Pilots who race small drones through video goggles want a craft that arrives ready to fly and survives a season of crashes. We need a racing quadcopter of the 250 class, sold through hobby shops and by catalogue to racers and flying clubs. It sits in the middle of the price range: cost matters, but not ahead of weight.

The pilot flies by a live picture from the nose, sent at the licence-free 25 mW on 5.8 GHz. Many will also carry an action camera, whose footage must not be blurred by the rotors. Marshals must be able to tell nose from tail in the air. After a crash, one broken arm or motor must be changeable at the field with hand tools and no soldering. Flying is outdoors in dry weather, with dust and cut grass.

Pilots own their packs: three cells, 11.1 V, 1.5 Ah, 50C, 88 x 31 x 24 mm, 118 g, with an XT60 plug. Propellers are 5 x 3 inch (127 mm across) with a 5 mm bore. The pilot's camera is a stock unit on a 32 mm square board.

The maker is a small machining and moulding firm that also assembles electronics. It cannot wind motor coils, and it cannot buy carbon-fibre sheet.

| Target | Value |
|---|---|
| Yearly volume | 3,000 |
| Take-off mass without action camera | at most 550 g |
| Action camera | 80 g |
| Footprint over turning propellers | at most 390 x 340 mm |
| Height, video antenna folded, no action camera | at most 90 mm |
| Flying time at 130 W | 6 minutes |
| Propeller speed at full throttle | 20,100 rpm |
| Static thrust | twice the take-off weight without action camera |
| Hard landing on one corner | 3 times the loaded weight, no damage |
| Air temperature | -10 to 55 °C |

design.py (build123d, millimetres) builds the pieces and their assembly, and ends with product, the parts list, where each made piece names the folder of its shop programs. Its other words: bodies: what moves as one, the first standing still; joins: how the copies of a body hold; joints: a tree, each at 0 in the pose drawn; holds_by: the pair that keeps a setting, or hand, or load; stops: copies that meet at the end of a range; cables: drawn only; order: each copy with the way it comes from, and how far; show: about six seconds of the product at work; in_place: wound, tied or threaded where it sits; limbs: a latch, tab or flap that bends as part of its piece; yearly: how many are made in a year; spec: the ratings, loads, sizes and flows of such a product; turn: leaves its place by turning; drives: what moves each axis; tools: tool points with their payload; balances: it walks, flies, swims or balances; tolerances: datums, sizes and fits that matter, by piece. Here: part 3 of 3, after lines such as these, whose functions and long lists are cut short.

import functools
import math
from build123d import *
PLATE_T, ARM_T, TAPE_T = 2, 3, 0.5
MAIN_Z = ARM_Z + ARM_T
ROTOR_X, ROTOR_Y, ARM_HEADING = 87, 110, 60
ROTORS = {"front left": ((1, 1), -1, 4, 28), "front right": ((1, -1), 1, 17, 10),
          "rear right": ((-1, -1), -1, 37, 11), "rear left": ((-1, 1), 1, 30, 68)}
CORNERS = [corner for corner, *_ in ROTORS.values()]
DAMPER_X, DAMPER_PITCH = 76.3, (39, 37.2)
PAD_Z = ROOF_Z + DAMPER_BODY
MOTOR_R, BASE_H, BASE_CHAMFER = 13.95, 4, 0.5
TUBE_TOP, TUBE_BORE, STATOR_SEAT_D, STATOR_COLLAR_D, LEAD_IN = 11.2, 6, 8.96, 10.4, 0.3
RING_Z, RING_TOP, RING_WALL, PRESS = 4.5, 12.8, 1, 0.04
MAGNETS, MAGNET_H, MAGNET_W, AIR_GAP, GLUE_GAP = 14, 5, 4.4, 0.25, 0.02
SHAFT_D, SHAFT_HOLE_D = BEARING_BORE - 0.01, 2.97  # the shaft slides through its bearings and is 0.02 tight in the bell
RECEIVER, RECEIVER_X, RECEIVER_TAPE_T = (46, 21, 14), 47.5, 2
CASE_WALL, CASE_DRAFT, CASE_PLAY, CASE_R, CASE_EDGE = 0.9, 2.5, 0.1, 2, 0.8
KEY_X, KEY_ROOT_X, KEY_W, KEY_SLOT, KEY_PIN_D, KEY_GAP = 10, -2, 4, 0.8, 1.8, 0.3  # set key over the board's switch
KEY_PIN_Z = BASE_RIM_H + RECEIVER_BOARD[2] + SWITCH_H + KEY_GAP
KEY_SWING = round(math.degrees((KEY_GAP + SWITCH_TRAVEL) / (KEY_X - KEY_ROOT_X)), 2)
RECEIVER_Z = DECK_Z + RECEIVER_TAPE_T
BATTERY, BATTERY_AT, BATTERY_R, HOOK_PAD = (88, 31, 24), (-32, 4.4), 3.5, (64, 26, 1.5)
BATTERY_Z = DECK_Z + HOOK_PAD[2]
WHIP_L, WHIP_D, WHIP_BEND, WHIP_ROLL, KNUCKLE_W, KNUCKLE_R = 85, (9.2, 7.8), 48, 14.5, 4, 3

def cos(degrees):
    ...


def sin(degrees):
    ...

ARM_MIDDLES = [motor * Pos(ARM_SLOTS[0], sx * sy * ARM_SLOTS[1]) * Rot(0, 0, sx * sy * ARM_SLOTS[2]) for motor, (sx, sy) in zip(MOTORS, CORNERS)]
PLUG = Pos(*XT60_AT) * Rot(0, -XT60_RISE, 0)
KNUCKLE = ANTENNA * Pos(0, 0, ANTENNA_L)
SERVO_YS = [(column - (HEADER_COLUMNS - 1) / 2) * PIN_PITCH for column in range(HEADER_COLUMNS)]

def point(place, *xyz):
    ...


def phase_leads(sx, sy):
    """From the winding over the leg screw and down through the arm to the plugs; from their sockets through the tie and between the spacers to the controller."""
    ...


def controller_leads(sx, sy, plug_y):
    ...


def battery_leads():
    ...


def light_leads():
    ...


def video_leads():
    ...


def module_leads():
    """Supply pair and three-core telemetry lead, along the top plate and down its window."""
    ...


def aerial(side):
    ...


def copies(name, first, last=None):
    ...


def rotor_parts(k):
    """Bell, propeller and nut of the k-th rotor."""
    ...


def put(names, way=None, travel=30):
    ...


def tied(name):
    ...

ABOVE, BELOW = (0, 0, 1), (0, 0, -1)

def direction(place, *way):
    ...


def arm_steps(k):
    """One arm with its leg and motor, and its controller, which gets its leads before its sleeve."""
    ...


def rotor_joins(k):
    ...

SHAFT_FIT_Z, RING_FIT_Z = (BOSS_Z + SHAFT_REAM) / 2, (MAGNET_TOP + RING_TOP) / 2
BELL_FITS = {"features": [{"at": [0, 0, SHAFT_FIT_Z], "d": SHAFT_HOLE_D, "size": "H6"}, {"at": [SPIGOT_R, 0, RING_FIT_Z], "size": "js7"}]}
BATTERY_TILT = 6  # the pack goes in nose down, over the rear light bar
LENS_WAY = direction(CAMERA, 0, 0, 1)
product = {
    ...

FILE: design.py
    "bodies": {
        "frame": ["Main plate-1"],
        "antenna whip": ["Antenna whip-1"],
        **{f"{name} rotor": [*rotor_parts(k), f"Motor shaft-{k + 1}", f"Rotor ring-{k + 1}", f"E-clip-{k + 1}", *copies("Shim", 2 * k + 1, 2 * k + 2),
                             *copies("Bearing inner ring", 2 * k + 1, 2 * k + 2), *copies("Magnet", MAGNETS * k + 1, MAGNETS * (k + 1))] for k, name in enumerate(ROTORS)},
    },
    "joins": [
        *[join for k in range(4) for join in rotor_joins(k)],
        ["Power board tape-1", "Lower plate-1", "glue"], ["Power board-1", "Power board tape-1", "glue"], ["Relief tie-1", "Lower plate-1", "tie"],
        ["Receiver tape-1", "Main plate-1", "glue"], ["Receiver base-1", "Receiver tape-1", "glue"], ["Receiver cover-1", "Receiver base-1", "snap"],
        ["Receiver board-1", "Receiver base-1", "glue"],  # a bead on the rim, so that the gyros can't rattle
        ["Servo header-1", "Receiver board-1", "solder"],
        ["Battery plug-1", "Frame plug-1", "press"], ["Module plug-1", "Module socket-1", "press"], *[[plug, "Servo header-1", "press"] for plug in copies("Servo plug", 1, 5)],  # sprung contacts, parted by hand
        *[[f"Antenna tube-{n}", other, how] for n in (1, 2) for other, how in (("Main plate-1", "glue"), (f"Tube cap-{n}", "press"))],
        *[[f"Light tape-{n}", other, "glue"] for n in (1, 2) for other in ("Main plate-1", f"Light foot board-{n}")],
        ["Front light board-1", "Light foot board-1", "solder"], ["Rear light board-1", "Light foot board-2", "solder"],
        ["Hook-and-loop tape-1", "Main plate-1", "glue"], ["Battery-1", "Hook-and-loop tape-1", "glue"],
        ["Balance socket-1", "Voltage board-1", "solder"], ["Module pad-1", "Voltage board-1", "glue"],
        ["Camera mount-1", "Main plate-1", "press"], ["Camera mount-1", "Top plate-1", "press"],
        ["Voltage board-1", "Module sleeve-1", "clamp"], ["Video transmitter-1", "Transmitter sleeve-1", "clamp"],  # shrunk on
        ["Module tie-1", "Module sleeve-1", "tie"], ["Transmitter tie-1", "Transmitter sleeve-1", "tie"],
        *[[tie, "Top plate-1", "tie"] for tie in ("Module tie-1", "Transmitter tie-1", "Lead tie-1", "Lead tie-2", "Window tie-1")],
        ["Action camera strap-1", "Action camera plate-1", "tie"],
    ],
    # The rotor's two press fits alone hold the bell on its shaft and the ring on the bell.
    "tolerances": {"Clockwise bell": BELL_FITS, "Anticlockwise bell": BELL_FITS,
                   "Motor shaft": {"features": [{"at": [SHAFT_D / 2, 0, SHAFT_FIT_Z], "size": "h5"}]},
                   "Rotor ring": {"features": [{"at": [MOTOR_R - RING_WALL, 0, RING_FIT_Z - RING_Z], "size": "JS7"}]}},
    "joints": [{"name": name, "type": "hinge", "on": "frame", "moves": f"{name} rotor", "at": [sx * ROTOR_X, sy * ROTOR_Y, MAIN_Z + TUBE_TOP / 2], "axis": [0, 0, 1]}
               for name, ((sx, sy), *_) in ROTORS.items()] + [
        {"name": "antenna", "type": "hinge", "on": "frame", "moves": "antenna whip", "at": list(point(KNUCKLE, 0, 0, 0)), "axis": direction(KNUCKLE, 0, 1, 0),
         "range": [-WHIP_BEND, 90 - WHIP_BEND], "holds_by": ["Antenna base-1", "Antenna whip-1"]}],
    # The key's pin stands 0.3 over the switch and then presses it in by 0.15; the switch is rigid with its board
    "limbs": [{"name": "set key", "of": "Receiver cover-1", "box": [[KEY_ROOT_X, -KEY_W / 2 - 0.2, KEY_PIN_Z - 0.1], [KEY_X + KEY_W / 2 + 0.2, KEY_W / 2 + 0.2, RECEIVER[2] + 0.1]],
               "at": [RECEIVER_X + KEY_ROOT_X, 0, RECEIVER_Z + RECEIVER[2] - CASE_WALL / 2], "axis": [0, 1, 0], "range": [0, KEY_SWING]}],
    "stops": [{"joint": "antenna", "at": end, "between": ["Antenna whip-1", "Antenna base-1"]} for end in (-WHIP_BEND, 90 - WHIP_BEND)],
    # Motors and controllers are cooled by the air of the flight; neither bears its full current in still air.
    "drives": [{"joint": name, "by": [f"Motor stator-{k + 1}", f"Rotor ring-{k + 1}"], "rated": 0.031, "peak": 0.05, "speed": 20100 * 6, "brake": False} for k, name in enumerate(ROTORS)],
    "tools": [{"on": "Action camera plate-1", "at": [DAMPER_X, 0, PAD_Z + PLATE_T], "payload_kg": 0.08}],
    # Pack rail, 11.1 V, 48 A at most from a pack rated 75 A: battery, XT60 plug (the only disconnect), two 14 AWG leads, power board with 440 uF. From there:
    #   without a fuse, each speed controller, 12 A, by two 20 AWG leads; its motor by three 22 AWG leads with 2 mm plugs; no encoder or brake, it compares the idle phase with the star point;
    #   through a self-resetting fuse of 0.75 A, both light bars, 0.03 A each, the video transmitter, 0.2 A, behind an LC filter, and the voltage module, 0.01 A, by a thin pair each.
    # 5 V rail, 1 A: the controllers' converters, each behind a diode, through their servo leads, to the receiver with its gyros, accelerometers and barometer (0.07 A).
    # 5 V, 0.1 A: video transmitter to camera, beside the video wire. The telemetry lead joins voltage module and receiver.
    # The pack has no protection circuit of its own: the voltage module warns the pilot, and it is charged outside the craft on a balance charger.
    # Stop: the motor-stop switch of the hand transmitter, or loss of signal, makes the receiver cut all four controllers.
    # Jam: a controller whose idle phase shows no turning for 0.25 s cuts its motor off until the throttle has been back at zero.
    "cables": [*[lead for corner in CORNERS for lead in phase_leads(*corner)],
               *[lead for corner, column in zip(CORNERS, (4, 1, 2, 3)) for lead in controller_leads(*corner, SERVO_YS[column])],
               *battery_leads(), *light_leads(), *video_leads(), *module_leads(), aerial(1), aerial(-1)],
    # Each board gets its leads on the bench. Sleeves then slide on wider than drawn and are shrunk
    "order": [
        *[step for k in range(4) for step in arm_steps(k)],
        {"group": "deck", "steps": [put("Main plate-1"), put(copies("Standoff", 1, 6), ABOVE), put(copies("Standoff screw", 1, 6), BELOW)]},
        {"group": "receiver", "steps": [put("Receiver board-1"), put("Servo header-1", ABOVE), put("Receiver base-1", BELOW), put("Receiver cover-1", ABOVE)]},
        {"group": "camera", "steps": [put("Camera mount-1"), put(["Camera board-1", "Lens holder-1", "Camera plug-1"], [-v for v in LENS_WAY]), put(copies("Holder screw", 1, 2), [-v for v in LENS_WAY]),
                                      {"group": "lens", "steps": [put("Camera lens-1"), put("Lens lock ring-1", [-v for v in LENS_WAY])]}, put("@lens", LENS_WAY)]},
        {"group": "module", "steps": [put("Voltage board-1"), put("Balance socket-1", ABOVE), put("Module pad-1", BELOW), put("Module sleeve-1", (1, 0, 0))]},
        {"group": "roof", "steps": [put("Top plate-1"), put(copies("Damper", 1, 4), ABOVE),                                     {"group": "action camera plate", "steps": [put("Action camera plate-1"), put("Action camera strap-1", (1, 0, 0), 50)]}, put("@action camera plate", ABOVE)]},
        # All leads are soldered to the power board while the floor lies open; their far ends have plugs, but for those of the light bars, whose pads stay open.
        {"group": "floor", "steps": [put("Lower plate-1"), put(["Power board tape-1", *copies("Controller tape", 1, 4)], ABOVE), put("Power board-1", ABOVE), tied("Relief tie-1"),
                                     *[put(f"@controller {n}", ABOVE) for n in range(1, 5)]]},
        # The deck lies upside down in a nest that backs the bolts' heads and carries the motors; the bolts locate arms, spacers and floor.
        put("@deck"), put(copies("Arm bolt", 1, 8), ABOVE), *[put(f"@arm {n}", BELOW) for n in range(1, 5)], put(copies("Spacer", 1, 8), BELOW),
        put("@floor", BELOW), put(copies("Lock nut", 1, 8), BELOW),
        *[put(copies("Motor socket", 3 * k + 1, 3 * k + 3), direction(middle, -1, 0, 0), 8) for k, middle in enumerate(ARM_MIDDLES)], *[tied(tie) for tie in copies("Arm tie", 1, 4)],
        put([*copies("Light tape", 1, 2), "Receiver tape-1", "Hook-and-loop tape-1"], ABOVE), put(copies("Light foot board", 1, 2), ABOVE), put(["Front light board-1", "Rear light board-1"], ABOVE),
        put("@receiver", ABOVE), *[put(plug, (-1, 0, 0), 15) for plug in copies("Servo plug", 1, 5)],
        put(copies("Antenna tube", 1, 2), ABOVE), put(copies("Tube cap", 1, 2), ABOVE), put("@camera", ABOVE, 45),
        put("@roof", ABOVE), put(copies("Standoff screw", 7, 12), ABOVE),
        {"group": "transmitter", "steps": [put(["Video transmitter-1", "Transmitter shield-1", "Channel switch-1", "Video plug-1", "Antenna jack-1"]), {"put": ["Transmitter sleeve-1"], "in_place": "threaded"}]},  # slid over and shrunk
        put("@transmitter", ABOVE), tied("Transmitter tie-1"),
        put("@module", ABOVE), tied("Module tie-1"), tied("Lead tie-1"), tied("Lead tie-2"), tied("Window tie-1"), put(["Antenna base-1", "Antenna whip-1"], (-1, 0, 0)),
        {"group": "module plug", "steps": [put("Module socket-1"), put("Module plug-1", (-1, 0, 0))]}, put("@module plug", (0, 1, 0)),
        {**put("Battery-1", (-cos(BATTERY_TILT), 0, sin(BATTERY_TILT)), 120), "turn": {"at": [BATTERY_AT[0] + BATTERY[0] / 2, 0, BATTERY_Z], "axis": [0, 1, 0], "angle": BATTERY_TILT}},
        put("Balance plug-1", (-1, 0, 0), 110),  # it and the XT60 hang on their leads
        {"group": "plug", "steps": [put("Frame plug-1"), put("Battery plug-1", direction(PLUG, 1, 0, 0))]}, {"put": ["@plug"], "path": [[-14, 0, 0], [0, -30, 0]]},
        *[put(rotor_parts(k)[part], ABOVE) for k in range(4) for part in (1, 2)],
    ],
    "show": [{"light": True, "seconds": 0.5},
             {"move": {name: sense * 360 for name, (_, sense, *_) in ROTORS.items()}, "seconds": 1.5},
             {"move": {name: sense * 3600 for name, (_, sense, *_) in ROTORS.items()}, "seconds": 4, "steady": True}],
    "spec": {"grams": 485, "volts": 11.1, "watts": 130, "run_hours": 0.1, "use": "outdoor", "celsius": [-10, 55], "rpm": 20100},
}
